Subject: Remote-controlled tracked mower for steep banks

Hello,

We maintain road embankments, dams and orchards. Our people now walk those banks with brush cutters, and we want them off the slope. Please design a remote-controlled tracked lawn mower with a 1000 mm cut. We expect to take 300 a year.

It works on banks of up to 50 degrees, along them and straight up and down. It should climb 25 degrees without pausing to cool, and reach at least 4 km/h. Mean ground pressure should stay below 30 kPa, as wet turf ruts. The operator sets the cut height by radio, at least from 30 to 130 mm, from up to 150 m away. One fill or charge should give an hour of mowing.

Our trailers take 1400 mm of length, 1550 mm of width and 450 kg. Under the orchard branches there is 800 mm. The track drive should run on 48 V with 2.4 kW in all, like our other equipment.

If the radio fails or someone presses stop, the machine must hold on the slope and the blades must stand within 5 seconds. Stones must not fly out at people. Machines do roll over, and then the bodywork and power unit should be guarded. It lives outdoors in rain, dust and grass sap. Our mechanics change knives and other wearing parts in the field.

Our snow blade must fit the front. It uses two M10 bolts on each side, 984 mm apart across the machine, at 176 and 274 mm above the ground.

Regards,
Head of grounds maintenance

# The design

**What a 50 degree bank asks**

I budget 372 kg. Summed by groups (frame 94, undercarriage 67, track drive 38, deck and cutter 83, engine 43, generator 9, batteries 29, lift 17, rest 12) it comes to about 392 kg, so I calculate with 392 kg, or 3.8 kN.

- 25 degrees: 3.8 kN × sin 25 = 1.6 kN, plus about 0.3 kN of rolling drag.
- 50 degrees: 3.8 kN × sin 50 = 2.9 kN to hold, or 3.2 kN with the drag to move. The lugs need a grip of tan 50 = 1.19.
- Rollover: the whole weight on one roll bar.
- Cutter: a knife breaks off at full speed.

**Where the energy comes from, and how the cut is laid out**

| Choice | Options | Decision |
|---|---|---|
| Energy | Battery only: 12 kW for an hour takes 50 blocks of 0.24 kWh and 6.2 kg, 310 kg | Loses on mass |
| | Petrol engine on the blades, with a generator for 48 V tracks | Chosen |
| Cutter | One rotor: 1000 mm fore and aft, leaving 400 mm for nose and electrics | Loses on length |
| | Two staggered rotors: 716 mm | Chosen |
| Engine seat | On the frame: the belts would have to follow 130 mm of lift | Loses |
| | On the deck: belts unchanged, but about 150 kg to lift | Chosen |

**Two rotors that cannot meet**

Each rotor sweeps a radius of 258 mm. The spindles stand 484 mm apart across, so the swaths overlap by 32 mm. In line the tips would collide. Staggered by 200 mm, the spindles are 524 mm apart and the circles clear each other by 8 mm, without timing.

The 19.9 kW V-twin turns at 3600 r/min. SPA grooves of 125 and 150 mm give 3000 r/min and 81 m/s at the tip. At 28 N m per rotor the blades take 28 × 314 × 2 = 17.6 kW, so heavy grass and a hard climb together draw on the batteries. A clutch-brake under the engine stops the blades while the generator above it still charges.

The knives swing on hardened bushes and are cranked down 8 mm, so the screws lie above the cut. A lost knife of 0.29 kg at 188 mm leaves 5.4 kN of imbalance. Over 47 mm to the lower bearing that is 254 N m, or 165 MPa in the 25 mm spindle.

Skirts, rear wall and nose corners reach 4 mm below the knives. Grass enters at the nose under a rubber curtain, and the frame carries a rubber flap at each end.

**Tracks, torque and brakes**

Each 1200 W motor gives 5.7 N m. Through a 20:1 worm gearbox at an assumed 80 % that is 91 N m at the sprocket. Nine teeth on a 60 mm pitch make a pitch radius of 86 mm: 1.06 kN per track, 2.1 kN in all, against 1.9 kN at 25 degrees. Twice that for a minute gives 4.2 kN, against 3.2 kN at 50 degrees. At 3000 r/min the speed is 150 × 0.54 m = 81 m/min, or 4.9 km/h.

The 8 N m spring brakes hold 8 × 20 / 0.086 = 1.9 kN per track, 3.7 kN together, before worm friction helps.

The sprocket sits 73 mm beyond the hollow shaft. Peak pull bends the plain 28 mm shaft there with 2.12 kN × 73 mm = 155 N m, or 72 MPa, plus the track's pretension.

Four rollers per side share the ground run. If the whole weight lands on one, each bearing passes 1.9 kN to its M12 axle 13.5 mm from the middle of the beam wall: 26 N m, or 150 MPa. Guides between the track's horns keep it on across a slope.

**Lifting deck and engine together**

A single actuator would need a cross shaft, and the pedestal and belts stand in its way. So each side has its own 2000 N actuator, two bell cranks and tie bars, and a controller keeps the sides level. Arms of 110 and 130 mm give 2 × 2000 × 110/130 = 3.4 kN, against about 1.5 kN of weight. Springs take part of that weight. Two 25 mm posts in bronze bushes guide the deck.

**Roll bars**

Bars of 30 × 40 × 2 tube stand over each track. With the weight on one bar, each leg carries 1.9 kN. Over the 185 mm return to the cheek that is 352 N m, or about 147 MPa.

At 694 mm the bars would leave the air box outside their outline above about 70 mm cut height, and the fan grille above about 120 mm. So they stand 150 − 70 = 80 mm higher and 10 more for their bending, at 784.

The front flap's bolts reach 643 − 565 = 78 mm beyond the legs; the lamps, the stop button and the edges of the bodywork reach less. So each leg carries a bumper of 8 mm plate that reaches 85 mm. With the mower on its nose each of two bumpers takes 1.9 kN: over the 292 mm between its arms at most 139 N m, or 166 MPa.

The hand levers lie under the rear tube, as upright they would stand 40 mm outside the bars. The fuel neck leans 20 degrees, which keeps its cap 13 mm inside the line from bar to track; at 34 degrees the cap would stand 9 mm outside.

**Making 300 a year**

This volume does not repay press tools or castings, so plate is laser-cut and folded, and round pieces are turned.

| Pieces | Material | Process |
|---|---|---|
| Frame plates, bumpers, deck, track beams, guides | S235, mostly 3 to 10 mm | Laser, fold, weld, powder coat |
| Rails, roll bars | S235 tube | Saw, mitre, roll; weld |
| Hood, rear box, lid, tank | DC01, 1.5 to 2 mm | Laser, fold or roll, weld |
| Sprockets | C45 | Laser; teeth induction-hardened |
| Spindles, shafts, sprocket hubs, rollers | C45 | Turn |
| Spacers, washers, caps | 11SMnPb30 | Turn, plate |
| Belt pulleys | Cast iron bar | Turn, broach |
| Knives; carriers | 450 HB wear steel; S355 | Laser; knives cranked and ground |
| Curtain, flaps | EPDM | Steel-rule die; cut from sheet |
| Guide bushes | Phosphor bronze | Turn |

Folds in mild steel need inside radii near the sheet thickness and relieved corners; the knives' wear steel is bent round 15 mm, three times its thickness. Bearing seats are bored after any welding near them.

Bought: engine, generator, clutch-brake, gearmotors, actuators, rubber tracks and, once drawn, their steel spikes, belts, bearings, batteries, controllers, radio, lamps.

**Leads that follow a moving deck**

Four 12 V blocks and the electronics sit in the closed rear box, with one aerial outside on each side. All leads but the aerials' leave through three grommets. The generator leads and the fuel hose hang in loops that take up the lift. Loss of radio grounds the ignition and releases the clutch. A tilt sensor in the receiver does the same past 65 degrees, 15 more than the steepest bank. The stop button also opens the main contactor, so the track brakes close.

**Building it and changing a belt**

1. Weld and coat the frame; fit gearmotors, undercarriages and tracks.
2. Fit the cranks, and raise the finished deck from below.
3. Lay the generator belt on its pulleys before the clutch goes on, then lower the power unit.
4. Add blade belts, guards, linkage, tank, electrics and lid; fit knives and flaps last.

For the left blade belt, one guard comes off and a 1/2 inch square drive swings the tensioner back. The right belt runs in the clutch's upper groove, so the left one has to come off the clutch first. The generator belt also needs the clutch's stay bolt out and its lead unplugged. Each knife hangs on one countersunk screw.

**Check against the brief**

| Target | Verdict |
|---|---|
| 1000 mm cut | Met: 2 × (242 + 258) |
| Cut height 30 to 130 mm | Met: 20 to 150 |
| 50 degree banks | Missed nose-up: it rears at an estimated 43 degrees, so nose-up work is limited to 35. The receiver's tilt sensor blocks anything steeper. For 50 degrees the rear rollers and sprockets must move back, with the gearmotors and the roll bars' rear legs close behind them, to give at least tan 55 / tan 43 = 1.53 times the present reach behind the centre of mass; the 5 degrees in hand are for a raised deck and the estimate. The sensor's limit rises to 50 only after a tilt test, and the heavier steering is to be tested. The track's length, the beams and plates that carry it, and the way of the rear legs past the gearmotors have to be worked out. The model below doesn't have this change yet, and it must be made before release. Across, nose-down and nose-up, grip and engine oil supply are to be tested |
| 25 degrees without pause | To be tested: 2.1 against 1.9 kN by calculation, a thin margin that rests on the assumed 80 % and on the drag |
| 4 km/h | Met: 4.9 |
| 30 kPa | Met: 3.8 kN / (2 × 0.12 × 0.656 m²) = 24 |
| 1400 × 1550 mm | Met as drawn: 1300 over the bumpers × 1380 over bolt ends. With the tracks moved back the length is to be checked; 100 mm is spare, so the rear bumpers must get shorter or go as their legs move back past the bodywork |
| 800 mm high | Met: 784 over the roll bars, 710 over the engine with the deck fully up |
| 450 kg | Met by the sum: 392; to be weighed |
| 48 V, 2.4 kW | Met: 4 × 12 V, 2 × 1200 W |
| One hour per fill | To be tested: 7.9 l × 8.8 kWh/l at an assumed 25 % gives about 17 kWh, against 12 at the mean load taken above. At the full 19.9 kW it lasts 52 minutes, so a mean above 17 kW needs a larger tank |
| 150 m radio | To be tested |
| Hold on the slope | Brake force met by calculation: 3.7 against 2.9 kN. The grip, and that the controller closes the brakes when the radio fails, are to be tested. Rubber lugs seldom grip turf above 1, so each mower is to come with a set of steel spikes that screw into the lugs, at some cost to wet turf. The model lacks them and their threaded seats so far. Where the spikes slip it needs a winch line. The spikes must come out for the snow blade, as they lift its holes on hard ground |
| Blades stand in 5 s | To be tested; estimate 3 s |
| Thrown stones | To be tested |
| Rollover guard | Outline met as drawn, on even ground: bars, bumpers and tracks stand outside the bodywork, the power unit, the fuel cap and the hand levers at every cut height. That the fuel cap's rollover valve stays tight upside down, and that the tilt sensor stops engine and blades, are to be tested. Strength isn't shown: S235 yields at 235 MPa, so the bars' returns bear 1.6 and the bumpers 1.4 times the still weight. The blow and side load of a roll must be worked out, and the sections thickened to suit |
| Field service | Met for knives and blade belts; tracks and sprockets to be tested |
| Rain, dust, grass sap | Not shown: the frame is coated and the lid laps over the rear box, but the makers must give sealing classes for motors, actuators and switches, and the box needs a spray test |
| Snow blade | Holes met: 984, 176 and 274. Fit open: the roll bars' front returns cross 25 mm ahead of the upper holes. I have to ask you how deep the blade's bracket and nuts are; if deeper, the returns must move up |

Other trade-offs: the lift uses the actuators' full 110 mm stroke. The tracks have no suspension. After a lost knife the spindle bearings should be changed. The shaft-end washers would dish under full M10 tightening, so those bolts are set to about 20 N m with thread lock.

design.py (build123d, millimetres) builds the pieces and their assembly, and ends with product, the parts list, where each made piece names the folder of its shop programs. Part 1 of 5:

FILE: design.py
"""Remote-controlled tracked hybrid mower, 1000 mm cut. The lamps look toward -y; +x is the machine's left."""

import math

from build123d import *


SIDES = (1, -1)  # left, right
UP, DOWN, FORE, AFT = (0, 0, 1), (0, 0, -1), (0, -1, 0), (0, 1, 0)
CLEAR = {3: 3.2, 4: 4.2, 5: 5.5, 6: 6.6, 8: 9, 10: 11, 12: 13}  # holes for screws and rivets
SLIP = {10: 10.5, 12: 12.5}  # holes of sleeves and pins
WASHER = {6: (6.4, 12, 1.6), 8: (8.4, 16, 1.6), 10: (10.5, 20, 2), 12: (13, 24, 2.5)}  # ISO 7089
HEXAGON = {5: (8, 3.5, 4.7, 6.2), 6: (10, 4, 5.2, 7), 8: (13, 5.3, 6.8, 9.2), 10: (16, 6.4, 8.4, 11.4), 12: (18, 7.5, 10.8, 14.4)}  # flats, head, nut, lock nut
SHEET, LEAD_IN, TUBE_CORNER = 2, 0.5, 5
EDGE_BREAK = 0.3  # on the cut edges that a hand meets, before coating; the pieces are drawn without it

# Frame
BAY_FRONT, BAY_REAR = -312, 332
MID_Y = (BAY_FRONT + BAY_REAR) / 2
CROSS_T, CROSS_TOP, CROSS_DIP, SILL_Z = 6, 340, 250, 180
CROSS_HOLES, CROSS_HOLE_Z = (436, 474), 318
NOSE_WAY, FRONT_BEAM_Y = (476, -380), -510  # the deck's nose rises inside the wings' x and behind the cheeks' y
BODY_X, CHEEK_T = 420, 5
CHEEK_HOLES = [(-500, 500), (-400, 500)]  # under the hood: the front cheeks are screwed down by them on the mill
PLATE_X, PLATE_T, PLATE_BOTTOM, PLATE_TOP = 546, 8, 118, 260
PLATE_FRONT, PLATE_REAR, END_T, END_TOP = -495, 520, 5, 440
HITCH_X, HITCH_W, HITCH_Z, HITCH_BOLTS, HITCH_BOLT_Z = 492, 54, (160, 290), (440, 531), 326
HITCH_HOLES = [(HITCH_X, HITCH_Z[0] + 16), (HITCH_X, HITCH_Z[1] - 16)]
RAIL_X, RAIL_Z, RAIL_W, RAIL_H, RAIL_WALL = 395, 308, 40, 60, 3
RAIL_TOP, RAIL_UNDER, RAIL_OUT = RAIL_Z + RAIL_H / 2, RAIL_Z - RAIL_H / 2, RAIL_X + RAIL_W / 2

# Roll bars
BAR_W, BAR_H, BAR_WALL, BAR_R = 30, 40, 2, 3
ARCH_X, ARCH_Y, ARCH_TOP, ARCH_R, LEG_BOTTOM = 610, 565, 784, 977, 266
ARCH_CENTRE, ARCH_MID = ARCH_TOP - ARCH_R, ARCH_R - BAR_H / 2
KNEE_OUT = ARCH_CENTRE + math.sqrt(ARCH_R**2 - ARCH_Y**2)
KNEE_IN = ARCH_CENTRE + math.sqrt((ARCH_R - BAR_H) ** 2 - (ARCH_Y - BAR_H) ** 2)
KNEE_MITRE = math.degrees(math.atan((KNEE_OUT - KNEE_IN) / BAR_H))
LEG_Y, LEG_FOOT = ARCH_Y - BAR_H / 2, LEG_BOTTOM + BAR_W / 2
LEG_LENGTH, RETURN_LENGTH = (KNEE_OUT + KNEE_IN) / 2 - LEG_FOOT, ARCH_X - BODY_X - CHEEK_T
BUMPER_REACH, BUMPER_W, BUMPER_T, BUMPER_Z = 85, 25, 8, (186, 590)  # beyond the flaps' bolts and the lamps
TUBE_D, TUBE_Y, TUBE_LENGTH = 30, (-432, 345), 2 * ARCH_X - BAR_W
TUBE_Z = [ARCH_CENTRE + math.sqrt(ARCH_MID**2 - y**2) for y in TUBE_Y]

# Hood, front panel, flaps
HOOD_X, HOOD_FRONT, HOOD_CREASE, HOOD_REAR = 588, -610, -527, -365
HOOD_BOTTOM, HOOD_BROW, HOOD_TOP = 432, 481, 538
HOOD_NOTCH = (238, -479, 345)
HOOD_SLOPE = math.degrees(math.atan2(HOOD_TOP - HOOD_BROW, HOOD_CREASE - HOOD_FRONT))
HOOD_FACE = Plane((0, HOOD_FRONT, HOOD_BROW)).rotated((HOOD_SLOPE, 0, 0))
LAMP_X, LAMP_UP, LAMP_RISE, LAMP_L, LAMP_FOOT = 436, 57, 23, 176, 104
LAMP_SWITCH_UP = 56
LAMP_LEAD = (LAMP_X - 60, LAMP_UP + 4)  # under the lamp
PANEL_Y, PANEL_BOTTOM, PANEL_FLANGE, CHEEK_FRONT = -614, 231, 64, -572
PANEL_HOLES = ((365, 18), (314, 12), (201, 9))  # height and diameter, in each flange
FLAP_BAR, FLAP_BAR_T, FLAP_TOP, FLAP_Y = 40, 4, 228, (-626, 592)
FLAP_W, FLAP_H, FLAP_T, FLAP_DROP = 860, 168, 6, 3
STRIP_W, STRIP_H, STRIP_T = 848, 40, 4
FLAP_BOLT_Z, FLAP_PITCH = 206, 133
FLAP_BOLTS = [(k * FLAP_PITCH, 8 if abs(k) == 3 else 6) for k in range(-3, 4)]

# Rear box and lid
BOX_FRONT, BOX_REAR, BOX_TOP, BOX_BACK_TOP = BAY_REAR + CROSS_T, 580, 419, 412
BOX_FLOOR = FLAP_TOP + SHEET
LID_X, LID_T, LID_EDGE, LID_TOP, LID_CREST, LID_BROW = 580, 1.5, 423, 522, 500, 455
LID_SLOPE = math.degrees(math.atan2(LID_TOP - LID_BROW, BOX_REAR - LID_CREST))
LID_FACE = Plane((0, (LID_CREST + BOX_REAR) / 2, (LID_TOP + LID_BROW) / 2)).rotated((-LID_SLOPE, 0, 0))
GAUGE_X, GAUGE_D, BUTTON_D, MAIN_SWITCH_X, ROCKER = 58, 52, 22, -122, (19, 12.7)
HINGE_X, HINGE_Y, HINGE_Z, HINGE_W, HINGE_LEAF, HINGE_RIVETS, LID_OPEN = 385, BOX_REAR + 5, 414, 60, 23, (18, 16), 100
LATCH_X, LATCH_Y, LATCH_Z, LATCH_RIVETS, KEEPER_Z, LATCH_OPEN = 392, BOX_FRONT - 9, 364, (382, 402), 428, 23
KEEPER_RIVETS = (7, 450)
GROMMET_X, GROMMET_Z, GROMMET_D = (192, -230, -330), 394, 28
LID_END_X, LID_END_BOTTOM = BODY_X + CHEEK_T + 2, 405  # the lid's end walls lap over the cheeks
SEAL_LEG, SEAL_TOP, SEAL_GRIP = 6, LID_EDGE - BOX_TOP + 1.5, 0.4

# Undercarriage
TRACK_X, TRACK_W, TRACK_LINKS, TRACK_PITCH = 622, 120, 35, 60
CARCASS, TREAD, CORD, HORN = 14, 16, 6, 18
ROLLER_Y, ROLLER_D, ROLLER_W, ROLLER_WAIST, ROLLER_DISH = (-328, -91, 91, 328), 94, 88, 44, 3
ROLLER_Z = TREAD + CARCASS + ROLLER_D / 2
IDLER_Y, IDLER_Z, IDLER_D, IDLER_RIM, IDLER_W, IDLER_HUB = -337, 183, 144, 14, 48, 46
WHEEL_BEARING, WHEEL_BORE, SPACER_D, SPACER_L = (12, 32, 10), 27, 18, 6  # 6201-2RS
SEAT_TIGHT = 0.02  # bearing seats
FLOAT = 0.2  # the second bearing's seat is this much deeper, so that the sleeve alone sets the distance
ROLLER_SPAN = ROLLER_W - 2 * ROLLER_DISH
BEAM_T, BEAM_TOP, BEAM_BOTTOM, BEAM_WEB = 5, 158, 55, (-256, 290)
BEAM_W = ROLLER_SPAN + 2 * SPACER_L + 2 * BEAM_T
PAD_Y, PAD_Z, PAD_PITCH = (-190, 210), 136, 80
PAD_T = TRACK_X - BEAM_W / 2 - PLATE_X - PLATE_T
GUIDE_Y, GUIDE_Z, GUIDE_PITCH, GUIDE_T = 210, 86, 90, 10
GUIDE_SPACER = (BEAM_W - 2 * BEAM_T - GUIDE_T) / 2
FORK_T, FORK_H, FORK_BACK, FORK_BLOCK_T = 5, 40, -160, 12
FORK_GAP = IDLER_W + 2 * SPACER_L
FORK_TUBE, FORK_TUBE_Y, TENSION_Y, TENSION_T, TENSION_ROD = (80, 50, 4, 6), (-238, -150), -100, 10, 120

# Track drive
DRIVE_Y, DRIVE_Z, TEETH, TOOTH_H, SPROCKET_T = 411, 182, 9, 9, 12
SPROCKET_R = TEETH * TRACK_PITCH / math.tau - CORD
DRIVE_D, DRIVE_KEY_L, KEY, KEY_SEAT, KEYWAY = 28, 70, (8, 7), 4, 3.3  # DIN 6885 A
GEAR_W, HOLLOW_L, HOLLOW_D, GEAR_HALF, GEAR_PCD, WORM_OFFSET, GEAR_RATIO = 106, 112, 45, 72, 95, 63, 20  # size 63 worm gearbox
GEAR_FACE, SHAFT_WAY = 115, 60
GEAR_X, MOTOR_Y = PLATE_X - GEAR_W / 2, DRIVE_Y + WORM_OFFSET
HUB_D, HUB_L, HUB_FLANGE, HUB_FLANGE_T, HUB_PCD = 48, 96, 94, 10, 74
HUB_X = GEAR_X + HOLLOW_L / 2
HUB_SEAT = TRACK_X + SPROCKET_T / 2 - HUB_X
MOTOR_Z, MOTOR_W, MOTOR_L, MOTOR_FLANGE_T, GLAND = 305, 100, 160, 12, (-68, 89)
MOTOR_BOLTS = [(a * 40, b * 40) for a in SIDES for b in SIDES]
SHAFT_X, SHAFT_LENGTH = GEAR_X - HOLLOW_L / 2, HOLLOW_L + HUB_L - 1
SHAFT_KEYS = (HOLLOW_L / 2, HOLLOW_L + HUB_L / 2)
KEY_L, END_WASHER, END_HOLE = 25, (40, 11.5, 5), (24, 29, 30.5)  # the M10 hole: thread, full diameter, drill's tip

# Deck, drawn at a cut height of 90
CUT_Z, LIFT = 90, (-70, 60)
DECK_X, DECK_FLAT, DECK_TOP, DECK_KNEE, DECK_SKIRT, DECK_T = 524, 500, 208, 165, 86, 4
DECK_Y, WALL_T = (-299, 319), 3  # inside the walls
DECK_UNDER = DECK_TOP - DECK_T
NOSE_ROOT, NOSE_HALF, NOSE_Y, INLET = 476, 356, -445, (310, 135)  # the inlet's half width and top
CURTAIN_HALF, CURTAIN_TOP, CURTAIN_CORNER, CURTAIN_BOLT_Z, CURTAIN_BOLTS = 340, 174, 3, 156, [k * 155 for k in range(-2, 3)]
ENGINE_Y, SPINDLE_AT = -65, (242, -100)  # from the crankshaft: the swaths overlap by 32, and the tips pass 8 apart
SPINDLES = [(s * SPINDLE_AT[0], ENGINE_Y + s * SPINDLE_AT[1]) for s in SIDES]
CUT_R, KNIFE_PIVOT, KNIFE_W, KNIFE_T, KNIFE_BEVEL, KNIFE_LAND = 258, 150, 60, 5, 25, 0.5
KNIFE_REACH = CUT_R - KNIFE_PIVOT
KNIFE_STEP, KNIFE_CRANK, KNIFE_BEND_R, KNIFE_EDGE = 8, (28, 58), 15, 63
KNIFE_BUSH, KNIFE_FLANGE, KNIFE_PLAY, KNIFE_HEAD = 24, (40, 5), 0.5, 26.9  # the head is that of an ISO 10642 M12 screw
KNIFE_EYE, CARRIER_T, CARRIER_PCD = KNIFE_BUSH + 0.4, 10, 54
KNIFE_BUSH_Z, CARRIER_Z = CUT_Z + KNIFE_STEP - KNIFE_PLAY - KNIFE_FLANGE[1], CUT_Z + KNIFE_STEP + KNIFE_T + KNIFE_PLAY
SPINDLE_Z, SPINDLE_FLANGE, SPINDLE_PILOT, SHAFT_D, SHOULDER_D = CARRIER_Z + CARRIER_T, (76, 14), 8, 25, 33
SPINDLE_BEARING, HOUSING_Z, HOUSING_L, HOUSING_D, HOUSING_FLANGE, HOUSING_PCD = (25, 52, 15), 136, 86, 68, (110, 10), 90  # 6205-2RS C3
BELT_W, BELT_OVER, BELT_H, GROOVE_UNDER, GROOVE_PITCH, GROOVE_EDGE = 11, 2.75, 10, 11, 15, 10  # SPA section, ISO 4183
PULLEY_Z, PULLEY_L, PULLEY_HUB, PULLEY_WINDOWS = 226, GROOVE_PITCH + 2 * GROOVE_EDGE, 50, (88, 24)
CLUTCH_PITCH_D, SPINDLE_PITCH_D, CRANK_PITCH_D, GENERATOR_PITCH_D = 125, 150, 112, 100  # rotors 3000 rpm, generator 4030
CLUTCH_D, CLUTCH_H, CLUTCH_HUB, CLUTCH_RECESS = 144, 77, 50, 12
CRANK_PULLEY_Z = PULLEY_Z + CLUTCH_H
BELT_Z, GENERATOR_BELT_Z = [PULLEY_Z + GROOVE_EDGE + k * GROOVE_PITCH for k in range(2)], CRANK_PULLEY_Z + GROOVE_EDGE
ARM_AT, ARM_REACH, ARM_TAIL, ARM_T, ARM_HUB, ARM_SWING = (235, 26), 90, 68, 10, (30, 30), (-10, 25)  # from the crankshaft
HUB_EYE, HUB_JOURNAL = ARM_HUB[0] + 0.2, ARM_HUB[1] + 0.4  # jockey arms and lift cranks turn on the same hub
JOCKEY_D, JOCKEY_FOOT, ANCHOR_REACH = 125, (40, 5.8), 128
ARM_Z, JOCKEY_SPRING_Z = PULLEY_Z - WASHER[10][2] - ARM_T, PULLEY_Z + 12
JOCKEY_SPRING = dict(wire=3, outer=24, active_coils=22, free_length=106, fitted_length=ANCHOR_REACH + 22)  # 180 N, for 145 N in the slack run
PEDESTAL_X, PEDESTAL_Y, PEDESTAL_TOP, PEDESTAL_T, PEDESTAL_FOOT = 212, (-255, 283), 330, 5, 38  # as high as the clutch needs
PEDESTAL_BOLTS = [(x, y) for y in (PEDESTAL_Y[0] - 22, PEDESTAL_Y[1] + 22) for x in (-170, -90, 90, 170)]
GUARD_L, GUARD_HALF, GUARD_H, GUARD_FOOT = 112, ENGINE_Y - PEDESTAL_Y[0], 72, 22
GUARD_HOLES = [(GUARD_L - 22, s * (GUARD_HALF + 12)) for s in SIDES]

# Engine and generator
ENGINE_PCD, CRANK_D, CRANK_L, ENGINE_SPIGOT = 254, 25.4, 80, 70  # SAE J609: a 10 inch bolt circle and a shaft of 1 x 3 5/32 inch
CRANK_KEY, CRANK_KEY_L, CRANK_KEYWAY, CRANK_BOLT = 6.35, 63.5, 3, (11.11, 38.1)
SHROUD_LOW, SHROUD_TOP, COLLAR_H, FAN_R = 192, 306, 5, 104
AIR_BOX_SEAM, AIR_BOX_LOW, AIR_BOX_LIP, KNOB_AT = ((88, -184), (125, -215)), 200, 272, (81, -261)
STARTER_AT, BANK_Z, CARBURETTOR_Y = (-160, 10), (72, 177), -262
SILENCER_AT, SILENCER_D, SILENCER_HALF, OUTLET_L = (-240, 5), 90, 140, 24
TAIL_D, TAIL_WALL, TAIL_R, TAIL_LAP = 28, 1.5, 56, 22  # the sleeve clamp laps so far over each pipe
TAIL_PIPE = [(0, 0, 0), (55, 0, 0), (145, -40, 105), (255, -40, 105), (335, -16, 105)]  # from the silencer's outlet
GENERATOR, GENERATOR_D, GENERATOR_L, GENERATOR_EARS = (-45, 180), 140, 150, 88
CLUTCH_LEAD, SOLENOID_AT = (-186, -105), (-172, 42)
COVER_X, COVER_Y, COVER_TOP, COVER_FOOT, COVER_LIP = 182, (82, 283), 526, 22, 18
COVER_BOLTS = [(s * (COVER_X + 12), y) for s in SIDES for y in (135, 255)]
STARTER_CELL, STARTER_CELL_AT, TRAY_T, TRAY_RIM, TRAY_PLAY = (87, 150, 145), (123, 176), 4, 10, 3
STRAP_BOLTS = [(STARTER_CELL_AT[0], STARTER_CELL_AT[1] + s * (STARTER_CELL[1] / 2 + 16)) for s in SIDES]
LEVER_X, LEVER_TILT, LEVER_T, LEVER_SWING, LEVER_SINK = (428, 278), (0, 35), 24, 35, 3
LEVER_Z = TUBE_Z[1] - TUBE_D / 2 - LEVER_T / 2  # under the tube, inside the roll bars' outline

# Deck lift
POST_X, POST_D, POST_FLANGE, POST_PCD = 457, 25, (72, 8), 52
POST_SINK = 5  # room for the weld under the flange
BRACKET, BRACKET_L, BRACKET_Z = (50, 40, 3), 72, 306
GUIDE_BUSH_D, GUIDE_BUSH_FLANGE = 30, (38, 3)
GUIDE_PLAY, POST_SLOT = 0.8, 5  # the sides may be 12 out of level, and each post is set to its bush
SPRING_Z = BRACKET_Z + BRACKET[1] / 2 + GUIDE_BUSH_FLANGE[1]
POST_SPRING = dict(wire=3.2, outer=36, active_coils=18, free_length=228, fitted_length=158)  # 17 to 235 N over the lift; shot-peened
POST_TOP, POST_STUD, SPRING_CAP = SPRING_Z + POST_SPRING["fitted_length"], 22, (38, 4)
PIVOT_Y, LIFT_ARM, TIE_ARM, CRANK_W, CRANK_T, CRANK_X = (-250, 170), 130, 110, 40, 12, 356
LIFT_ANGLES = [math.degrees(math.asin(z / LIFT_ARM)) for z in LIFT]
BUSH, BOSS_D, SLEEVE_L, EYE_SLEEVE_L = (16, 20), 24, CRANK_T + 2, 18
CRANK_HEEL, PIVOT_WASHER = 28, (10.5, 30, 2.5)  # the washer is an ISO 7093, which covers the end of the hub
TIE_Z, TIE_W, TIE_T, STUD_Y = RAIL_Z + TIE_ARM, 32, 6, -60
TIE_OUT = CRANK_X + SLEEVE_L / 2 + TIE_T
LUG_T, LUG_R = 8, 17
LUG_X = CRANK_X - CRANK_T / 2 - SLEEVE_L / 2
ACTUATOR_X, ACTUATOR_Y, EYE_W = 415, 258, 16
STUD_SPACER, STUD_D, STUD_COLLAR = ACTUATOR_X - EYE_SLEEVE_L / 2 - TIE_OUT, 19, 7
ASSIST_X, ASSIST_Y, ANCHOR_X, ASSIST_WIRE = 391, -282, 397, 3
HOOKS = (ASSIST_Y - BUSH[0] / 2 - ASSIST_WIRE, STUD_Y + STUD_D / 2 + ASSIST_WIRE)  # the spring's tips
ASSIST_SPRING = dict(wire=ASSIST_WIRE, outer=28, active_coils=47, free_length=188, initial_tension=20, fitted_length=round(HOOKS[1] - HOOKS[0], 1))  # 28 to 152 N over the lift

# Fuel tank
TANK_X, TANK_Z, TANK_D, TANK_L, TANK_T = -567, 424, 150, 470, 1.5
NECK_D, NECK_Y, NECK_TILT, NECK_FROM, NECK_TO, NECK_THREAD = 45, 5, 20, 66, 116, 14
NECK_BORE, NECK_PITCH, TANK_PLAY = 36, 2, 0.1
PIPE_D, PIPE_WALL, PIPE_Y, PIPE_R, PIPE_FOOT, PIPE_RISE, PIPE_ARM = 8, 1, -95, 16, 45, 96, 40
STRAINER, SOFT_HOSE_D = (18, 30), 6.4  # a wire draws the hose from the neck into the pipe's foot, where it sits tight
TANK_FOOT, TANK_FOOT_L, TANK_BOLTS, TANK_BOLT_OFF = (40, 3), 96, (-29, 29), 25
TANK_SEAT, TANK_BRACKET_T = TANK_Z - TANK_D / 2, 5

# Electrics in the rear box
CELL, CELL_Y, CELL_BAR_T, CELL_BOLT_X = (77, 181, 170), 446, 5, 176  # 12 V 20 Ah blocks
CELL_PAD, CELL_PAD_T, CELL_POST = (30, 130, 5), 10, (12, 1.5)
CELL_PAD_GAP = 0.7 * CELL_PAD_T  # the squeezed foam takes up the batteries' scatter in height
CELL_BAR_Z, STRAP_H = BOX_FLOOR + CELL[2] + CELL_PAD_GAP, STARTER_CELL[2] + CELL_PAD_GAP - TRAY_T
CELL_X = [(k - 1.5) * (CELL[0] + 1) for k in range(4)]
CONTROLLER_AT, CONTROLLER, CONTROLLER_BOLTS = (300, 500), (160, 150, 70), (92, 42)
CONVERTER_AT = (300, 381)  # on the floor, which cools it
SHELF_AT, SHELF, SHELF_T, SHELF_FOOT = (-300, 446), (224, 166, 60), 1.5, 20
SHELF_TOP = BOX_FLOOR + SHELF[2]
SHELF_BOLTS = [(a * 90, b * (SHELF[1] / 2 + 12)) for a in SIDES for b in SIDES]
BOARD, BOARD_HOLES, BOARDS_AT, STANDOFF = (96, 72, 1.6), (43, 31), ((55, -42), (-55, -42)), 10
BOARD_PLUGS = {"supply": (-14, -29), "radio": (31, 29), "load": (14, -29)}
CONTROLLER_PORTS = {"minus": (-63, 8), "plus": (-43, 8), "radio": (-22, 10), "right": (9, 20), "left": (45, 20)}  # x and diameter
SHELF_UNITS = {"Main fuse": (-63, 13), "Receiver": (17, 13), "Ignition relay": (81, 13), "Fuse block": (-55, 55), "Contactor": (55, 55)}
LIFT_CONTROLLER_AT = (280, 384)  # inside the box's front wall
# Length, width, height and the rows of terminals
UNITS = {"Main fuse": (64, 28, 26, [("in", "out")]),
         "Receiver": (35, 22, 13, [("engine", "clutch", "lift"), ("right aerial", "drive", "left aerial")]),
         "Ignition relay": (28, 28, 40, [("coil", "contact")]),
         "Fuse block": (70, 46, 32, [("engine", "clutch", "48 V"), ("lamps", "switch", "stop", "coil"), ("left gauge", "right gauge", "converter", "12 V")]),
         "Contactor": (52, 44, 62, [("in", "out"), ("coil",)]),
         "Converter": (74, 74, 32, [("enable", "out"), ("in", "minus")]),
         "Lift controller": (91, 50, 36, [("right", "radio", "plus"), ("left", "minus")]),
         "Starter solenoid": (44, 36, 40, [("starter", "battery"), ("coil",)])}
EAR, EAR_T, TERMINAL_H = 7, 2.5, 6
AERIAL_AT, AERIAL_FOOT, AERIAL_STUB = (552, 380), (30, 8), (10, 50)  # on each cheek, outside the steel box


def at(point, axis=UP, x=None):
    """The place whose z runs along axis."""
    return Location(Plane(origin=point, x_dir=x, z_dir=axis))


def out(side):
    return (side, 0, 0)


def lengthwise(side, x, thickness):
    """The place of a plate drawn in y and z, whose inner face lies x from the middle."""
    return Location(Plane.YZ.offset(x if side > 0 else -x - thickness))


def crosswise(side, y, thickness):
    """The place of a plate drawn in x and z, whose front face lies at y."""
    return at((0, y + thickness * (side > 0), 0), (0, -side, 0), out(side))


def ring_of(diameter, count=4, start=45):
    return [(diameter / 2 * math.cos(a), diameter / 2 * math.sin(a)) for a in (math.radians(start + 360 * k / count) for k in range(count))]


def mirrored(half):
    """A whole outline from its half at +x."""
    return [*half, *[(-p[0], *p[1:]) for p in reversed(half)]]


def outline(points, plane=Plane.XY):
    """A closed sketch through (x, y) or (x, y, corner radius)."""
    corners = []
    for before, here, after in zip([points[-1], *points], points, [*points[1:], points[0]]):
        p, radius = Vector(here[:2]), here[2] if len(here) > 2 else 0
        a, b = (Vector(before[:2]) - p).normalized(), (Vector(after[:2]) - p).normalized()
        half = math.radians(a.get_angle(b)) / 2
        reach = radius / math.tan(half)
        corners.append((p + a * reach, p + (a + b).normalized() * (radius / math.sin(half) - radius), p + b * reach) if radius else (p, None, p))
    with BuildSketch(plane) as sketch:
        with BuildLine():
            for (start, middle, end), following in zip(corners, [*corners[1:], corners[0]]):
                if middle is not None:
                    ThreePointArc(start, middle, end)
                if (following[0] - end).length > 1e-6:
                    Line(end, following[0])
        make_face()
    return sketch.sketch


def folded(points, thickness, plane, radius=None):
    """The section of a folded sheet, which lies to the left of the line through points."""
    radius = radius or thickness
    line = [Vector(p) for p in points]
    normals = [Vector(0, 0, 1).cross(b - a).normalized() for a, b in zip(line, line[1:])]
    near, far = [], []
    for p, a, b in zip(line, [normals[0], *normals], [*normals, normals[-1]]):
        q, turn = p + (a + b) * (thickness / (1 + a.dot(b))), a.cross(b).Z
        radii = (0, 0) if abs(turn) < 1e-9 else (radius + thickness, radius) if turn > 0 else (radius, radius + thickness)
        near.append((p.X, p.Y, radii[0]))
        far.append((q.X, q.Y, radii[1]))
    return outline(near + far[::-1], plane)


def holes(points, diameter, plane=Plane.XY):
    with BuildSketch(plane) as sketch:
        with Locations(*points):
            Circle(diameter / 2)
    return sketch.sketch


def box_section(width, height, wall, radius, plane=Plane.XY):
    with BuildSketch(plane) as sketch:
        RectangleRounded(width, height, radius)
        RectangleRounded(width - 2 * wall, height - 2 * wall, radius - wall, mode=Mode.SUBTRACT)
    return sketch.sketch


def block(x, y, z, radius=0):
    """A box between two values on each axis, with round upright edges."""
    with BuildPart() as part:
        extrude(outline([(x[i], y[j], radius) for i, j in ((0, 0), (1, 0), (1, 1), (0, 1))], Plane.XY.offset(z[0])), z[1] - z[0])
    return part.part


def rod(start, end, diameter):
    way = Vector(end) - Vector(start)
    return Solid.make_cylinder(diameter / 2, way.length, Plane(origin=start, z_dir=way))


def sleeve(outside, bore, length, edge=LEAD_IN):
    """A turned ring on z = 0 with broken outer edges."""
    with BuildPart() as part:
        r = outside / 2
        revolve(outline([(bore / 2, 0), (r - edge, 0), (r, edge), (r, length - edge), (r - edge, length), (bore / 2, length)], Plane.XZ), Axis.Z)
    return part.part


def belt_line(wheels):
    """The closed line, anticlockwise, round wheels (x, y, radius); a negative radius presses on the back."""
    runs = []
    for a, b in zip(wheels, [*wheels[1:], wheels[0]]):
        heading = math.atan2(b[1] - a[1], b[0] - a[0]) - math.asin((b[2] - a[2]) / math.dist(a[:2], b[:2]))
        side = Vector(math.sin(heading), -math.cos(heading))
        runs.append((Vector(a[:2]) + side * a[2], Vector(b[:2]) + side * b[2]))
    with BuildLine() as line:
        for (start, end), following in zip(runs, [*runs[1:], runs[0]]):
            Line(start, end)
            TangentArc(end, following[0], tangent=end - start)
    return line.wire()


# Frame


CROSS_END = [(PLATE_X - 50, PLATE_BOTTOM, 10), (PLATE_X, PLATE_BOTTOM), (PLATE_X, 220), (488, CROSS_TOP, 12)]


def make_cross_plate():
    with BuildPart() as part:
        extrude(outline(mirrored([(BODY_X + 10, SILL_Z, 30), *CROSS_END, (350, CROSS_TOP, 10), (280, CROSS_DIP, 30)])), CROSS_T)
        extrude(holes([(s * x, CROSS_HOLE_Z) for s in SIDES for x in CROSS_HOLES], CLEAR[8]), CROSS_T, mode=Mode.SUBTRACT)
    return part.part


def make_cross_wing():
    """Joins rail, cheek and track plate at the front."""
    inner = RAIL_OUT - RAIL_W - 4
    with BuildPart() as part:
        extrude(outline([(NOSE_WAY[0], PLATE_BOTTOM + 20, 10), *CROSS_END, (inner, CROSS_TOP, 3), (inner, RAIL_UNDER - 2, 3), (NOSE_WAY[0], RAIL_UNDER - 2, 8)]), CROSS_T)
        extrude(holes([(x, CROSS_HOLE_Z) for x in CROSS_HOLES], CLEAR[8]), CROSS_T, mode=Mode.SUBTRACT)
    return part.part


def make_front_beam():
    """Ties the cheeks, in line with the end plates"""
    with BuildPart() as part:
        extrude(box_section(RAIL_W, RAIL_H, RAIL_WALL, TUBE_CORNER, Plane.YZ), BODY_X, both=True)
    return part.part


def make_track_plate():
    with BuildPart() as part:
        extrude(outline([(PLATE_FRONT, PLATE_BOTTOM), (PLATE_REAR, PLATE_BOTTOM), (PLATE_REAR, PLATE_TOP), (BAY_REAR - 10, PLATE_TOP, 10), (BAY_REAR - 80, 190, 30),
                         (BAY_FRONT + 80, 190, 30), (BAY_FRONT + 10, PLATE_TOP, 10), (PLATE_FRONT, PLATE_TOP)]), PLATE_T)
        extrude(holes([(y + s * PAD_PITCH / 2, PAD_Z) for y in PAD_Y for s in SIDES], CLEAR[12]), PLATE_T, mode=Mode.SUBTRACT)
        extrude(holes([(DRIVE_Y + y, DRIVE_Z + z) for y, z in ring_of(GEAR_PCD)], CLEAR[8]), PLATE_T, mode=Mode.SUBTRACT)
        extrude(holes([(DRIVE_Y, DRIVE_Z)], SHAFT_WAY), PLATE_T, mode=Mode.SUBTRACT)
    return part.part


def front_cheek(shoulder):
    back, top, notch = BAY_FRONT - CROSS_T, HOOD_TOP - SHEET, RAIL_UNDER - 2
    with BuildPart() as part:
        extrude(outline([(CHEEK_FRONT, SILL_Z, 3), (NOSE_WAY[1], SILL_Z, 10), (NOSE_WAY[1], notch, 8), (back, notch), *shoulder, (HOOD_REAR - 3, top), (HOOD_CREASE + 4, top), (CHEEK_FRONT, 500, 5)]), CHEEK_T)
        extrude(holes(CHEEK_HOLES, CLEAR[6]), CHEEK_T, mode=Mode.SUBTRACT)
    return part.part


def make_front_cheek():
    return front_cheek([(BAY_FRONT - CROSS_T, 420, 20)])


def make_exhaust_cheek():
    """The left one, cut back for the tail pipe"""
    return front_cheek([(BAY_FRONT - CROSS_T, CROSS_TOP), (HOOD_REAR - 3, CROSS_TOP, 12)])


def make_rear_cheek():
    with BuildPart() as part:
        extrude(outline([(BOX_FRONT, SILL_Z), (BOX_REAR, SILL_Z, 3), (BOX_REAR, BOX_BACK_TOP), (BOX_REAR - 25, LID_EDGE, 5), (BOX_FRONT, LID_EDGE)]), CHEEK_T)
        extrude(holes([(DRIVE_Y, DRIVE_Z)], 56), CHEEK_T, mode=Mode.SUBTRACT)  # way to the drive shaft's end bolt
        extrude(holes([AERIAL_AT], 8), CHEEK_T, mode=Mode.SUBTRACT)
    return part.part


def make_front_end_plate():
    with BuildPart() as part:
        extrude(outline([(BODY_X + CHEEK_T, PLATE_BOTTOM, 3), (PLATE_X, PLATE_BOTTOM), (PLATE_X, END_TOP, 8), (BODY_X + CHEEK_T, END_TOP)]), END_T)
        extrude(holes([(x, HITCH_BOLT_Z) for x in HITCH_BOLTS], CLEAR[8]), END_T, mode=Mode.SUBTRACT)
        extrude(holes([*HITCH_HOLES, (HITCH_BOLTS[0], HITCH_Z[0] + 6)], CLEAR[10]), END_T, mode=Mode.SUBTRACT)
    return part.part


def make_rear_end_plate():
    with BuildPart() as part:
        extrude(outline([(BODY_X + CHEEK_T, PLATE_BOTTOM, 3), (PLATE_X, PLATE_BOTTOM), (PLATE_X, PLATE_TOP - 5), (BODY_X + CHEEK_T, PLATE_TOP - 5)]), END_T)
        extrude(holes([(HITCH_X, HITCH_Z[0] - 10)], CLEAR[12]), END_T, mode=Mode.SUBTRACT)
    return part.part


def make_hitch_plate():
    """The seat of the optional snow blade."""
    with BuildPart() as part:
        add(block((HITCH_X - HITCH_W / 2, HITCH_X + HITCH_W / 2), HITCH_Z, (0, END_T), 5))
        extrude(holes(HITCH_HOLES, CLEAR[10]), END_T, mode=Mode.SUBTRACT)
    return part.part


def make_side_rail():
    with BuildPart() as part:
        extrude(box_section(RAIL_W, RAIL_H, RAIL_WALL, TUBE_CORNER, Plane.XZ), (BAY_REAR - BAY_FRONT) / 2, both=True)
        extrude(holes([(y - MID_Y, 0) for y in PIVOT_Y], BOSS_D, Plane.YZ), RAIL_W, both=True, mode=Mode.SUBTRACT)
    return part.part


def make_post_bracket():
    with BuildPart() as part:
        extrude(box_section(*BRACKET, TUBE_CORNER, Plane.YZ), BRACKET_L)
        extrude(holes([(POST_X - RAIL_OUT, 0)], GUIDE_BUSH_D), BRACKET[1], both=True, mode=Mode.SUBTRACT)
    return part.part


def make_pivot_boss():
    """Welded through the rail; its small end is the crank's journal."""
    length, r, big = RAIL_OUT + 5 - CRANK_X + HUB_JOURNAL / 2, BUSH[0] / 2 - 0.04, BOSS_D / 2 - 0.1
    with BuildPart() as part:
        revolve(outline([(CLEAR[10] / 2, 0), (r - LEAD_IN, 0), (r, LEAD_IN), (r, HUB_JOURNAL), (big, HUB_JOURNAL), (big, length - 1), (big - 1, length), (CLEAR[10] / 2, length)], Plane.XZ), Axis.Z)
    return part.part


def make_rail_lug():
    """Holds the actuator's tail or the assist spring."""
    low = RAIL_TOP - TIE_Z
    with BuildPart() as part:
        extrude(outline([(-25, low), (25, low), (LUG_R, low / 2, 40), (LUG_R, LUG_R, LUG_R), (-LUG_R, LUG_R, LUG_R), (-LUG_R, low / 2, 40)]), LUG_T)
        extrude(holes([(0, 0)], CLEAR[10]), LUG_T, mode=Mode.SUBTRACT)
    return part.part


def make_arch():
    """About its centre of curvature, mitred to the legs."""
    with BuildPart() as part:
        revolve(box_section(BAR_W, BAR_H, BAR_WALL, BAR_R, Plane.XZ.shift_origin((0, 0, ARCH_MID))).rotate(Axis.X, -45), Axis.X, 90)
        for s in SIDES:
            split(bisect_by=Plane((0, s * ARCH_Y, KNEE_OUT - ARCH_CENTRE)).rotated((s * KNEE_MITRE, 0, 0)))
            for stub in part.solids().sort_by(SortBy.VOLUME)[:-1]:
                add(stub, mode=Mode.SUBTRACT)
    return part.part


def leg(hand):
    with BuildPart() as part:
        extrude(box_section(BAR_W, BAR_H, BAR_WALL, BAR_R, Plane.XY.offset(-BAR_W)), LEG_LENGTH + 2 * BAR_W)
        split(bisect_by=Plane.XY.rotated((0, 45, 0)))
        split(bisect_by=Plane.XY.offset(LEG_LENGTH).rotated((hand * KNEE_MITRE, 0, 0)), keep=Keep.BOTTOM)
    return part.part


def make_leg_a():
    """Front left and rear right."""
    return leg(-1)


def make_leg_b():
    """Rear left and front right."""
    return leg(1)


def make_leg_return():
    with BuildPart() as part:
        extrude(box_section(BAR_H, BAR_W, BAR_WALL, BAR_R, Plane.YZ.offset(-RETURN_LENGTH)), RETURN_LENGTH + BAR_W)
        split(bisect_by=Plane.XY.rotated((0, 45, 0)), keep=Keep.BOTTOM)
    return part.part


def make_bumper():
    """About the leg's outer face, drawn outward and up. It stands beyond the edges of the bodywork."""
    reach, inner, (low, high) = BUMPER_REACH, BUMPER_REACH - BUMPER_W, BUMPER_Z
    with BuildPart() as part:
        extrude(outline([(0, high), (reach, high - 40, 12), (reach, low, 8), (inner, low, 8), (0, low + 114), (0, low + 160),
                         (inner, low + 52, 10), (inner, high - 60, 10), (0, high - 32)]), BUMPER_T / 2, both=True)
    return part.part


def make_front_tube():
    with BuildPart() as part:
        with BuildSketch(Plane.YZ):
            Circle(TUBE_D / 2)
            Circle(TUBE_D / 2 - BAR_WALL, mode=Mode.SUBTRACT)
        extrude(amount=TUBE_LENGTH / 2, both=True)
    return part.part


def make_rear_tube():
    with BuildPart() as part:
        add(make_front_tube())
        extrude(holes([(x, 0) for x in LEVER_X], CLEAR[6]), TUBE_D, both=True, mode=Mode.SUBTRACT)
    return part.part


def rocker_hole(point, plane):
    with BuildSketch(plane) as sketch:
        with Locations(point):
            Rectangle(*ROCKER)
    return sketch.sketch


def make_hood():
    inner, notch, outer = HOOD_NOTCH
    wing, fold, lap = HOOD_CREASE + 8, HOOD_X - 3 * SHEET, HOOD_BROW - 5  # below lap, the wings cover the brow's ends
    run = (HOOD_TOP - 9 - (HOOD_BROW - 2)) / math.tan(math.radians(HOOD_SLOPE))  # the wing's edge runs parallel to the slope
    with BuildPart() as part:
        extrude(folded([(HOOD_REAR, HOOD_TOP), (HOOD_CREASE, HOOD_TOP), (HOOD_FRONT, HOOD_BROW), (HOOD_FRONT, HOOD_BOTTOM)], SHEET, Plane.YZ), HOOD_X, both=True)
        add(block((fold, HOOD_X + 1), (wing - 3, 0), (HOOD_TOP - 5, HOOD_TOP + 1)), mode=Mode.SUBTRACT)
        add(block((HOOD_X - SHEET - 1, HOOD_X + 1), (HOOD_FRONT - 1, HOOD_CREASE), (0, lap + 1)), mode=Mode.SUBTRACT)
        extrude(folded([(HOOD_X, HOOD_BOTTOM - 6), (HOOD_X, HOOD_TOP), (fold, HOOD_TOP)], SHEET, Plane.XZ.offset(-HOOD_REAR)), HOOD_REAR - wing)
        extrude(outline([(wing, HOOD_BOTTOM - 6), (wing, HOOD_TOP - 9), (HOOD_FRONT + 3 + run, HOOD_TOP - 9), (HOOD_FRONT + 3, HOOD_BROW - 2),
                         (HOOD_FRONT + 3, lap), (HOOD_FRONT, lap), (HOOD_FRONT, HOOD_BOTTOM - 6)], Plane.YZ.offset(HOOD_X - SHEET / 2)), SHEET / 2, both=True)
        split(bisect_by=Plane.YZ)
        mirror(about=Plane.YZ)
        extrude(outline(mirrored([(inner, notch, 15), (outer, HOOD_REAR), (outer, 0)]), Plane.XY.offset(HOOD_TOP - 5)), 10, mode=Mode.SUBTRACT)
        extrude(holes([(s * LAMP_X + k * LAMP_FOOT, LAMP_UP) for s in SIDES for k in SIDES], CLEAR[6], HOOD_FACE), -SHEET, mode=Mode.SUBTRACT)
        extrude(holes([(s * LAMP_LEAD[0], LAMP_LEAD[1]) for s in SIDES], 10, HOOD_FACE), -SHEET, mode=Mode.SUBTRACT)
        extrude(rocker_hole((0, LAMP_SWITCH_UP), HOOD_FACE), -SHEET, mode=Mode.SUBTRACT)
    return part.part


def make_front_panel():
    back, low = PANEL_Y + PANEL_FLANGE, FLAP_TOP - FLAP_BAR
    with BuildPart() as part:
        extrude(folded([(-BODY_X, back), (-BODY_X, PANEL_Y), (BODY_X, PANEL_Y), (BODY_X, back)], SHEET, Plane.XY.offset(low)), HOOD_BOTTOM - 1 - low)
        add(block((-BODY_X - 1, BODY_X + 1), (PANEL_Y - 1, PANEL_Y + 4 * SHEET), (0, PANEL_BOTTOM)), mode=Mode.SUBTRACT)
        for z, d in PANEL_HOLES:
            extrude(holes([(PANEL_Y + 26, z)], d, Plane.YZ), BODY_X, both=True, mode=Mode.SUBTRACT)
    return part.part


def flap_holes(plane):
    with BuildSketch(plane) as sketch:
        for x, size in FLAP_BOLTS:
            with Locations((x, FLAP_BOLT_Z - FLAP_TOP)):
                Circle(CLEAR[size] / 2)
    return sketch.sketch


def angle_section(size, wall, plane):
    return outline([(0, 0), (size, 0), (size, wall), (wall, wall), (wall, size), (0, size)], plane)


def make_flap_bar():
    """Its heel is the origin; the legs point to +y and -z."""
    with BuildPart() as part:
        extrude(angle_section(FLAP_BAR, FLAP_BAR_T, Plane((0, 0, 0), (0, 0, -1), (1, 0, 0))), BODY_X - SHEET, both=True)
        extrude(flap_holes(Plane.XZ), -FLAP_BAR_T, mode=Mode.SUBTRACT)
    return part.part


def make_flap():
    with BuildPart() as part:
        add(block((-FLAP_W / 2, FLAP_W / 2), (-FLAP_DROP - FLAP_H, -FLAP_DROP), (0, FLAP_T), 3))
        extrude(flap_holes(Plane.XY), FLAP_T, mode=Mode.SUBTRACT)
    return part.part


def make_clamp_strip():
    middle = FLAP_BOLT_Z - FLAP_TOP
    with BuildPart() as part:
        add(block((-STRIP_W / 2, STRIP_W / 2), (middle - STRIP_H / 2, middle + STRIP_H / 2), (0, STRIP_T), 4))
        extrude(flap_holes(Plane.XY), STRIP_T, mode=Mode.SUBTRACT)
    return part.part


def hinge_rivets(way):
    return [(s * HINGE_X + k * HINGE_RIVETS[0], HINGE_Z + way * HINGE_RIVETS[1]) for s in SIDES for k in SIDES]


LATCH_HOLES = [(s * LATCH_X, z) for s in SIDES for z in LATCH_RIVETS]
KEEPER_HOLES = [(s * LATCH_X + k * KEEPER_RIVETS[0], KEEPER_RIVETS[1]) for s in SIDES for k in SIDES]
FLOOR_HOLES = [(CONTROLLER_AT[0] + a * CONTROLLER_BOLTS[0], CONTROLLER_AT[1] + b * CONTROLLER_BOLTS[1]) for a in SIDES for b in SIDES]
FLOOR_HOLES += [(SHELF_AT[0] + x, SHELF_AT[1] + y) for x, y in SHELF_BOLTS]
FLOOR_HOLES += [(CONVERTER_AT[0] + s * (UNITS["Converter"][0] / 2 + EAR), CONVERTER_AT[1]) for s in SIDES]
WALL_HOLES = [(LIFT_CONTROLLER_AT[0] + s * (UNITS["Lift controller"][0] / 2 + EAR), LIFT_CONTROLLER_AT[1]) for s in SIDES]
LID_SECTION = [(BOX_REAR, LID_BROW), (LID_CREST, LID_TOP), (BOX_FRONT, LID_TOP)]


def make_rear_box():
    front, back, floor = Plane.XZ.offset(-BOX_FRONT), Plane.XZ.offset(-BOX_REAR), Plane.XY.offset(FLAP_TOP)
    with BuildPart() as part:
        extrude(folded([(BOX_FRONT, BOX_TOP), (BOX_FRONT, FLAP_TOP), (BOX_REAR, FLAP_TOP), (BOX_REAR, BOX_BACK_TOP)], SHEET, Plane.YZ), BODY_X, both=True)
        extrude(holes([(x, GROMMET_Z) for x in GROMMET_X], GROMMET_D, front), -SHEET, mode=Mode.SUBTRACT)
        extrude(holes(LATCH_HOLES, CLEAR[4], front), -SHEET, mode=Mode.SUBTRACT)
        extrude(holes(WALL_HOLES, CLEAR[5], front), -SHEET, mode=Mode.SUBTRACT)
        extrude(holes(hinge_rivets(-1), CLEAR[4], back), SHEET, mode=Mode.SUBTRACT)
        extrude(holes(FLOOR_HOLES, CLEAR[5], floor), SHEET, mode=Mode.SUBTRACT)
        extrude(holes([(s * CELL_BOLT_X, CELL_Y) for s in SIDES], CLEAR[8], floor), SHEET, mode=Mode.SUBTRACT)
        extrude(holes([(s * CELL_BOLT_X, BOX_FRONT + 25) for s in SIDES], 8, floor), SHEET, mode=Mode.SUBTRACT)  # drains
    return part.part


def make_lid():
    with BuildPart() as part:
        extrude(folded([(BOX_REAR, HINGE_Z + 2), *LID_SECTION, (BOX_FRONT, LID_EDGE)], LID_T, Plane.YZ, SHEET), LID_X, both=True)
        extrude(holes([(s * GAUGE_X, 0) for s in SIDES], GAUGE_D + 0.5, LID_FACE), -LID_T, mode=Mode.SUBTRACT)
        extrude(holes([(0, 0)], BUTTON_D + 0.5, LID_FACE), -LID_T, mode=Mode.SUBTRACT)
        extrude(rocker_hole((MAIN_SWITCH_X, 0), LID_FACE), -LID_T, mode=Mode.SUBTRACT)
        extrude(holes(hinge_rivets(1), CLEAR[4], Plane.XZ.offset(-BOX_REAR)), LID_T, mode=Mode.SUBTRACT)
        extrude(holes(KEEPER_HOLES, CLEAR[4], Plane.XZ.offset(-BOX_FRONT)), -LID_T, mode=Mode.SUBTRACT)
    return part.part


def make_lid_end():
    low = LID_END_BOTTOM - LID_T
    with BuildPart() as part:
        with BuildSketch():
            add(outline([(BOX_REAR, low, 10), *[(*p, SHEET + LID_T) for p in LID_SECTION], (BOX_FRONT, low, 10)]))
            offset(amount=-LID_T)
        extrude(amount=LID_T)
    return part.part


# Undercarriage


def make_track_beam():
    half, nose, shoulder = BEAM_W / 2, ROLLER_Y[-1] + 19, BEAM_TOP - 14
    with BuildPart() as part:
        extrude(folded([(half, shoulder), (half, BEAM_TOP), (-half, BEAM_TOP), (-half, shoulder)], BEAM_T, Plane.XZ.offset(-BEAM_WEB[1])), BEAM_WEB[1] - BEAM_WEB[0])
        for s in SIDES:
            extrude(outline(mirrored([(nose + 6, BEAM_BOTTOM, 16), (nose - 4, 100, 20), (BEAM_WEB[1] + 4, shoulder)]), Plane.YZ.offset(s * (half - BEAM_T / 2))), BEAM_T / 2, both=True)
        add(block((-12, 12), (BEAM_WEB[0] - 10, FORK_TUBE_Y[0]), (BEAM_TOP - BEAM_T, BEAM_TOP), 5), mode=Mode.SUBTRACT)  # room for the slackened idler
        extrude(holes([(y, ROLLER_Z) for y in ROLLER_Y], CLEAR[12], Plane.YZ), half, both=True, mode=Mode.SUBTRACT)
        extrude(holes([(a * GUIDE_Y + b * GUIDE_PITCH / 2, GUIDE_Z) for a in SIDES for b in SIDES], CLEAR[10], Plane.YZ), half, both=True, mode=Mode.SUBTRACT)
    return part.part

def make_beam_pad():
    with BuildPart() as part:
        add(block((-PAD_PITCH / 2 - 22, PAD_PITCH / 2 + 22), (-16, 12), (0, PAD_T), 4))
        extrude(holes([(s * PAD_PITCH / 2, 0) for s in SIDES], 12), PAD_T, mode=Mode.SUBTRACT)
    return part.part


def make_fork_tube():
    with BuildPart() as part:
        extrude(box_section(*FORK_TUBE, Plane.XZ), (FORK_TUBE_Y[1] - FORK_TUBE_Y[0]) / 2, both=True)
    return part.part


def make_tension_lug():
    with BuildPart() as part:
        extrude(outline(mirrored([(30, BEAM_TOP - IDLER_Z), (22, 22, 10)])), TENSION_T)
        extrude(holes([(0, 0)], CLEAR[12]), TENSION_T, mode=Mode.SUBTRACT)
    return part.part


def make_fork_leg():
    r, back = FORK_H / 2, FORK_BACK - IDLER_Y
    with BuildPart() as part:
        extrude(outline([(-r, -r, r), (back, -r), (back, r), (-r, r, r)]), FORK_T)
        extrude(holes([(0, 0)], CLEAR[12]), FORK_T, mode=Mode.SUBTRACT)
    return part.part


def make_fork_block():
    with BuildPart() as part:
        add(block((-FORK_GAP / 2, FORK_GAP / 2), (-FORK_H / 2, FORK_H / 2), (0, FORK_BLOCK_T)))
        extrude(holes([(0, 0)], 12), FORK_BLOCK_T, mode=Mode.SUBTRACT)
    return part.part


def bearing_bore(half, bearing, through, tight=SEAT_TIGHT):
    """The inside of a hub with a seat at each end, from +z to -z."""
    r, shoulder = (bearing[1] - tight) / 2, half - bearing[2]
    return [(r + LEAD_IN, half), (r, half - LEAD_IN), (r, shoulder), (through / 2, shoulder), (through / 2, FLOAT - shoulder), (r, FLOAT - shoulder), (r, LEAD_IN - half), (r + LEAD_IN, -half)]


def make_roller():
    """Two treads that straddle the track's horns."""
    r, half, dish, waist = ROLLER_D / 2, ROLLER_W / 2, ROLLER_D / 2 - 9, ROLLER_WAIST / 2
    end = [(dish - ROLLER_DISH, ROLLER_SPAN / 2), (dish, half), (r - 1.5, half), (r, half - 1.5), (r, waist), (waist, waist)]
    with BuildPart() as part:
        revolve(outline([*[(x, -z) for x, z in end], *end[::-1], *bearing_bore(ROLLER_SPAN / 2, WHEEL_BEARING, WHEEL_BORE)], Plane.XZ), Axis.Z)
    return part.part


def make_idler():
    r, hub, half, rim = IDLER_D / 2, IDLER_HUB / 2, IDLER_W / 2, IDLER_RIM / 2
    end = [(hub - 1, half), (hub, half - 1), (hub, rim, 2), (r - 2, rim), (r, rim - 2)]
    with BuildPart() as part:
        revolve(outline([*[(p[0], -p[1], *p[2:]) for p in end], *end[::-1], *bearing_bore(half, WHEEL_BEARING, WHEEL_BORE)], Plane.XZ), Axis.Z)
    return part.part


def make_roller_sleeve():
    return sleeve(SPACER_D, SLIP[12], ROLLER_SPAN - 2 * WHEEL_BEARING[2])


def make_idler_sleeve():
    return sleeve(SPACER_D, SLIP[12], IDLER_W - 2 * WHEEL_BEARING[2])


def make_wheel_spacer():
    return sleeve(SPACER_D, SLIP[12], SPACER_L)


def make_track_guide():
    """A skid between the horns, which keeps the track on across a slope."""
    low, reach = TREAD + CARCASS + 5 - GUIDE_Z, GUIDE_PITCH / 2 + 24
    with BuildPart() as part:
        extrude(outline(mirrored([(reach - 22, low, 25), (reach + 12, low + 16, 6), (reach, 20, 12)])), GUIDE_T)
        extrude(holes([(s * GUIDE_PITCH / 2, 0) for s in SIDES], CLEAR[10]), GUIDE_T, mode=Mode.SUBTRACT)
    return part.part


def make_guide_spacer():
    return sleeve(BUSH[0], CLEAR[10], GUIDE_SPACER)


def track_line(outward):
    return belt_line([(y, z, r + outward) for y, z, r in ((ROLLER_Y[0], ROLLER_Z, ROLLER_D / 2), (ROLLER_Y[-1], ROLLER_Z, ROLLER_D / 2), (DRIVE_Y, DRIVE_Z, SPROCKET_R), (IDLER_Y, IDLER_Z, IDLER_D / 2))])


def make_track():
    """Drawn in y and z. Staggered lugs outside; inside, a pocket for a sprocket tooth and a pair of horns at each link."""
    edge, root, tip = TRACK_W / 2, CARCASS - CORD - 4, CARCASS - CORD + TREAD
    foot = [(-16, edge), (-16, 33), (-27, 19), (-21, 8), (-2, 14), (14, 8), (26, 18), (15, 36), (15, edge)]
    crown = [(-8, edge - 1), (-8, 31), (-19, 19), (-17, 14), (-2, 21), (12, 14), (18, 19), (7, 34), (7, edge - 1)]
    lugs = []
    for s in SIDES:
        with BuildPart() as lug:
            loft([outline([(u, s * v) for u, v in points], Plane.XY.offset(z)) for points, z in ((foot, root), (crown, tip))], ruled=True)
        lugs.append(lug.part)
    with BuildPart() as horns:
        for s in SIDES:
            extrude(outline(mirrored([(5, -CORD - HORN), (11, -CORD + 3)]), Plane.XZ.offset(s * 14.5)), 5.5, both=True)
    line = track_line(CORD)
    first = line.param_at_point((DRIVE_Y + SPROCKET_R + CORD, DRIVE_Z, 0))

    def links(phase):
        steps = [(first + (k + phase) / TRACK_LINKS) % 1 for k in range(TRACK_LINKS)]
        return [at(line @ u, (line % u).cross(Vector(UP)), line % u) for u in steps]

    with BuildPart() as part:
        extrude(Face(track_line(CARCASS), [track_line(0)]), edge, both=True)
        extrude(Face(track_line(CARCASS + 1), [track_line(CARCASS - 2)]), 2, both=True, mode=Mode.SUBTRACT)
        add([place * lugs[0] for place in links(0.25)] + [place * lugs[1] for place in links(0.75)] + [place * horns.part for place in links(0.5)])
        pocket = block((-14, 14), (-8, 8), (-CORD - 4, TOOTH_H + 1 - CORD))
        ground = block((-DRIVE_Y, DRIVE_Y), (-TREAD, 0), (-TRACK_W, TRACK_W))
        add([ground, *[place * pocket for place in links(0)]], mode=Mode.SUBTRACT)
    return part.part


# Track drive


def keyway(bore, width, depth):
    return outline([(0, -width / 2), (bore / 2 + depth, -width / 2), (bore / 2 + depth, width / 2), (0, width / 2)])


def key_seat(diameter, z, length, width=KEY[0], depth=KEY_SEAT):
    with BuildSketch(Plane.YZ.offset(diameter / 2 - depth)) as sketch:
        with Locations((0, z)):
            SlotOverall(length, width, rotation=90)
    return sketch.sketch


def tapped_end(z, way):
    """An M10 hole in a shaft's end, as points from the mouth to the drill's tip."""
    full, core, tip = (z + way * depth for depth in END_HOLE)
    return [(5, z), (5, full), (4.25, full), (4.25, core), (0, tip)]


def make_drive_shaft():
    """It has no shoulder to notch it: the end bolts draw the hub against the gearbox's hollow shaft."""
    r = DRIVE_D / 2 - 0.005
    with BuildPart() as part:
        revolve(outline([*tapped_end(0, 1)[::-1], (r - 1, 0), (r, 1), (r, SHAFT_LENGTH - 1), (r - 1, SHAFT_LENGTH), *tapped_end(SHAFT_LENGTH, -1)], Plane.XZ), Axis.Z)
        for z in SHAFT_KEYS:
            extrude(key_seat(DRIVE_D, z, DRIVE_KEY_L), KEY_SEAT, mode=Mode.SUBTRACT)
    return part.part


def make_sprocket_hub():
    r, big, bore, seat = HUB_D / 2, HUB_FLANGE / 2, DRIVE_D / 2 + 0.005, HUB_SEAT
    back = seat + HUB_FLANGE_T
    with BuildPart() as part:
        revolve(outline([(bore + LEAD_IN, 0), (r - 1, 0), (r, 1), (r, seat), (big, seat), (big, back), (r, back), (r, HUB_L - 1), (r - 1, HUB_L), (bore, HUB_L), (bore, LEAD_IN)], Plane.XZ), Axis.Z)
        chamfer(part.edges().filter_by(GeomType.CIRCLE).group_by(SortBy.RADIUS)[-1], LEAD_IN)
        extrude(keyway(DRIVE_D, KEY[0], KEYWAY), HUB_L, mode=Mode.SUBTRACT)
        extrude(holes(ring_of(HUB_PCD), 8), HUB_L, mode=Mode.SUBTRACT)
    return part.part


def make_sprocket():
    tip = SPROCKET_R + TOOTH_H
    with BuildPart() as part:
        with BuildSketch() as blank:
            Circle(SPROCKET_R)
            with PolarLocations(0, TEETH):
                add(outline([(SPROCKET_R - 4, -12), (tip, -6, 4), (tip, 6, 4), (SPROCKET_R - 4, 12)]))
            fillet([v for v in blank.vertices() if Vector(v).length < SPROCKET_R + 0.1], 2)
            Circle(HUB_D / 2 + 0.15, mode=Mode.SUBTRACT)
        extrude(amount=SPROCKET_T)
        extrude(holes(ring_of(HUB_PCD), CLEAR[8]), SPROCKET_T, mode=Mode.SUBTRACT)
        extrude(holes(ring_of(110, start=0), 20), SPROCKET_T, mode=Mode.SUBTRACT)
    return part.part


def make_end_washer():
    return sleeve(*END_WASHER)


# Deck


def deck_section(inset=0):
    return [(DECK_X - inset, DECK_KNEE - inset / 4), (DECK_FLAT - inset / 2, DECK_TOP - inset)]


NOSE = [(NOSE_ROOT, DECK_Y[0]), (NOSE_HALF, NOSE_Y)]
HALVES = [Location((0, ENGINE_Y, 0), (0, 0, turn)) for turn in (0, 180)]  # the right blade drive is the left one, turned about the crankshaft
ARMS = [p * Pos(*ARM_AT) for p in HALVES]
JOCKEYS = [p * Pos(-ARM_REACH, 0) for p in ARMS]
SPRING_PEGS = [p * Pos(ARM_TAIL, ANCHOR_REACH) for p in ARMS]
GUARDS = [p * Pos(PEDESTAL_X + 1, 0, DECK_TOP) for p in HALVES]
GUARD_SEATS = [place * Pos(x, y, SHEET) for place in GUARDS for x, y in GUARD_HOLES]


def plan_of(places):
    return [(p.position.X, p.position.Y) for p in places]


def make_deck():
    top, (front, back) = Plane.XY.offset(DECK_UNDER), DECK_Y
    with BuildPart() as part:
        extrude(folded(mirrored([(DECK_X, DECK_SKIRT), *deck_section()]), DECK_T, Plane.XZ.offset(-back)), back - front)
        extrude(outline(mirrored([(NOSE_ROOT + 10, MID_Y), (NOSE_ROOT + 10, front), (*NOSE[0], 2 * WALL_T), (*NOSE[1], WALL_T)])[::-1], top), DECK_T)
        extrude(holes(SPINDLES, HOUSING_D + 0.5, top), DECK_T, mode=Mode.SUBTRACT)
        extrude(holes([(x + u, y + v) for x, y in SPINDLES for u, v in ring_of(HOUSING_PCD)] + PEDESTAL_BOLTS, CLEAR[8], top), DECK_T, mode=Mode.SUBTRACT)
        extrude(holes(plan_of(GUARD_SEATS), CLEAR[6], top), DECK_T, mode=Mode.SUBTRACT)
        extrude(holes(plan_of(ARMS + SPRING_PEGS), CLEAR[10], top), DECK_T, mode=Mode.SUBTRACT)
        with BuildSketch(top):
            with Locations(*[(s * POST_X + u, MID_Y + v) for s in SIDES for u, v in ring_of(POST_PCD)]):
                SlotCenterToCenter(POST_SLOT, CLEAR[6])
            with Locations(*ARMS):  # the jockey's bolt runs in this slot, whose ends stop the arm
                SlotArc(Edge.make_circle(ARM_REACH, start_angle=180 - ARM_SWING[1], end_angle=180 - ARM_SWING[0]), 10.6)
        extrude(amount=DECK_T, mode=Mode.SUBTRACT)
    return part.part


def deck_end(plane):
    return outline(mirrored([(DECK_X, DECK_SKIRT), *[(*p, 2 * DECK_T) for p in deck_section()]]), plane)


def make_deck_wall():
    """The rear wall, which reaches below the knives like the skirts."""
    with BuildPart() as part:
        extrude(deck_end(Plane.XY), WALL_T)
    return part.part


def curtain_holes(plane):
    return holes([(x, CURTAIN_BOLT_Z) for x in CURTAIN_BOLTS], CLEAR[6], plane)
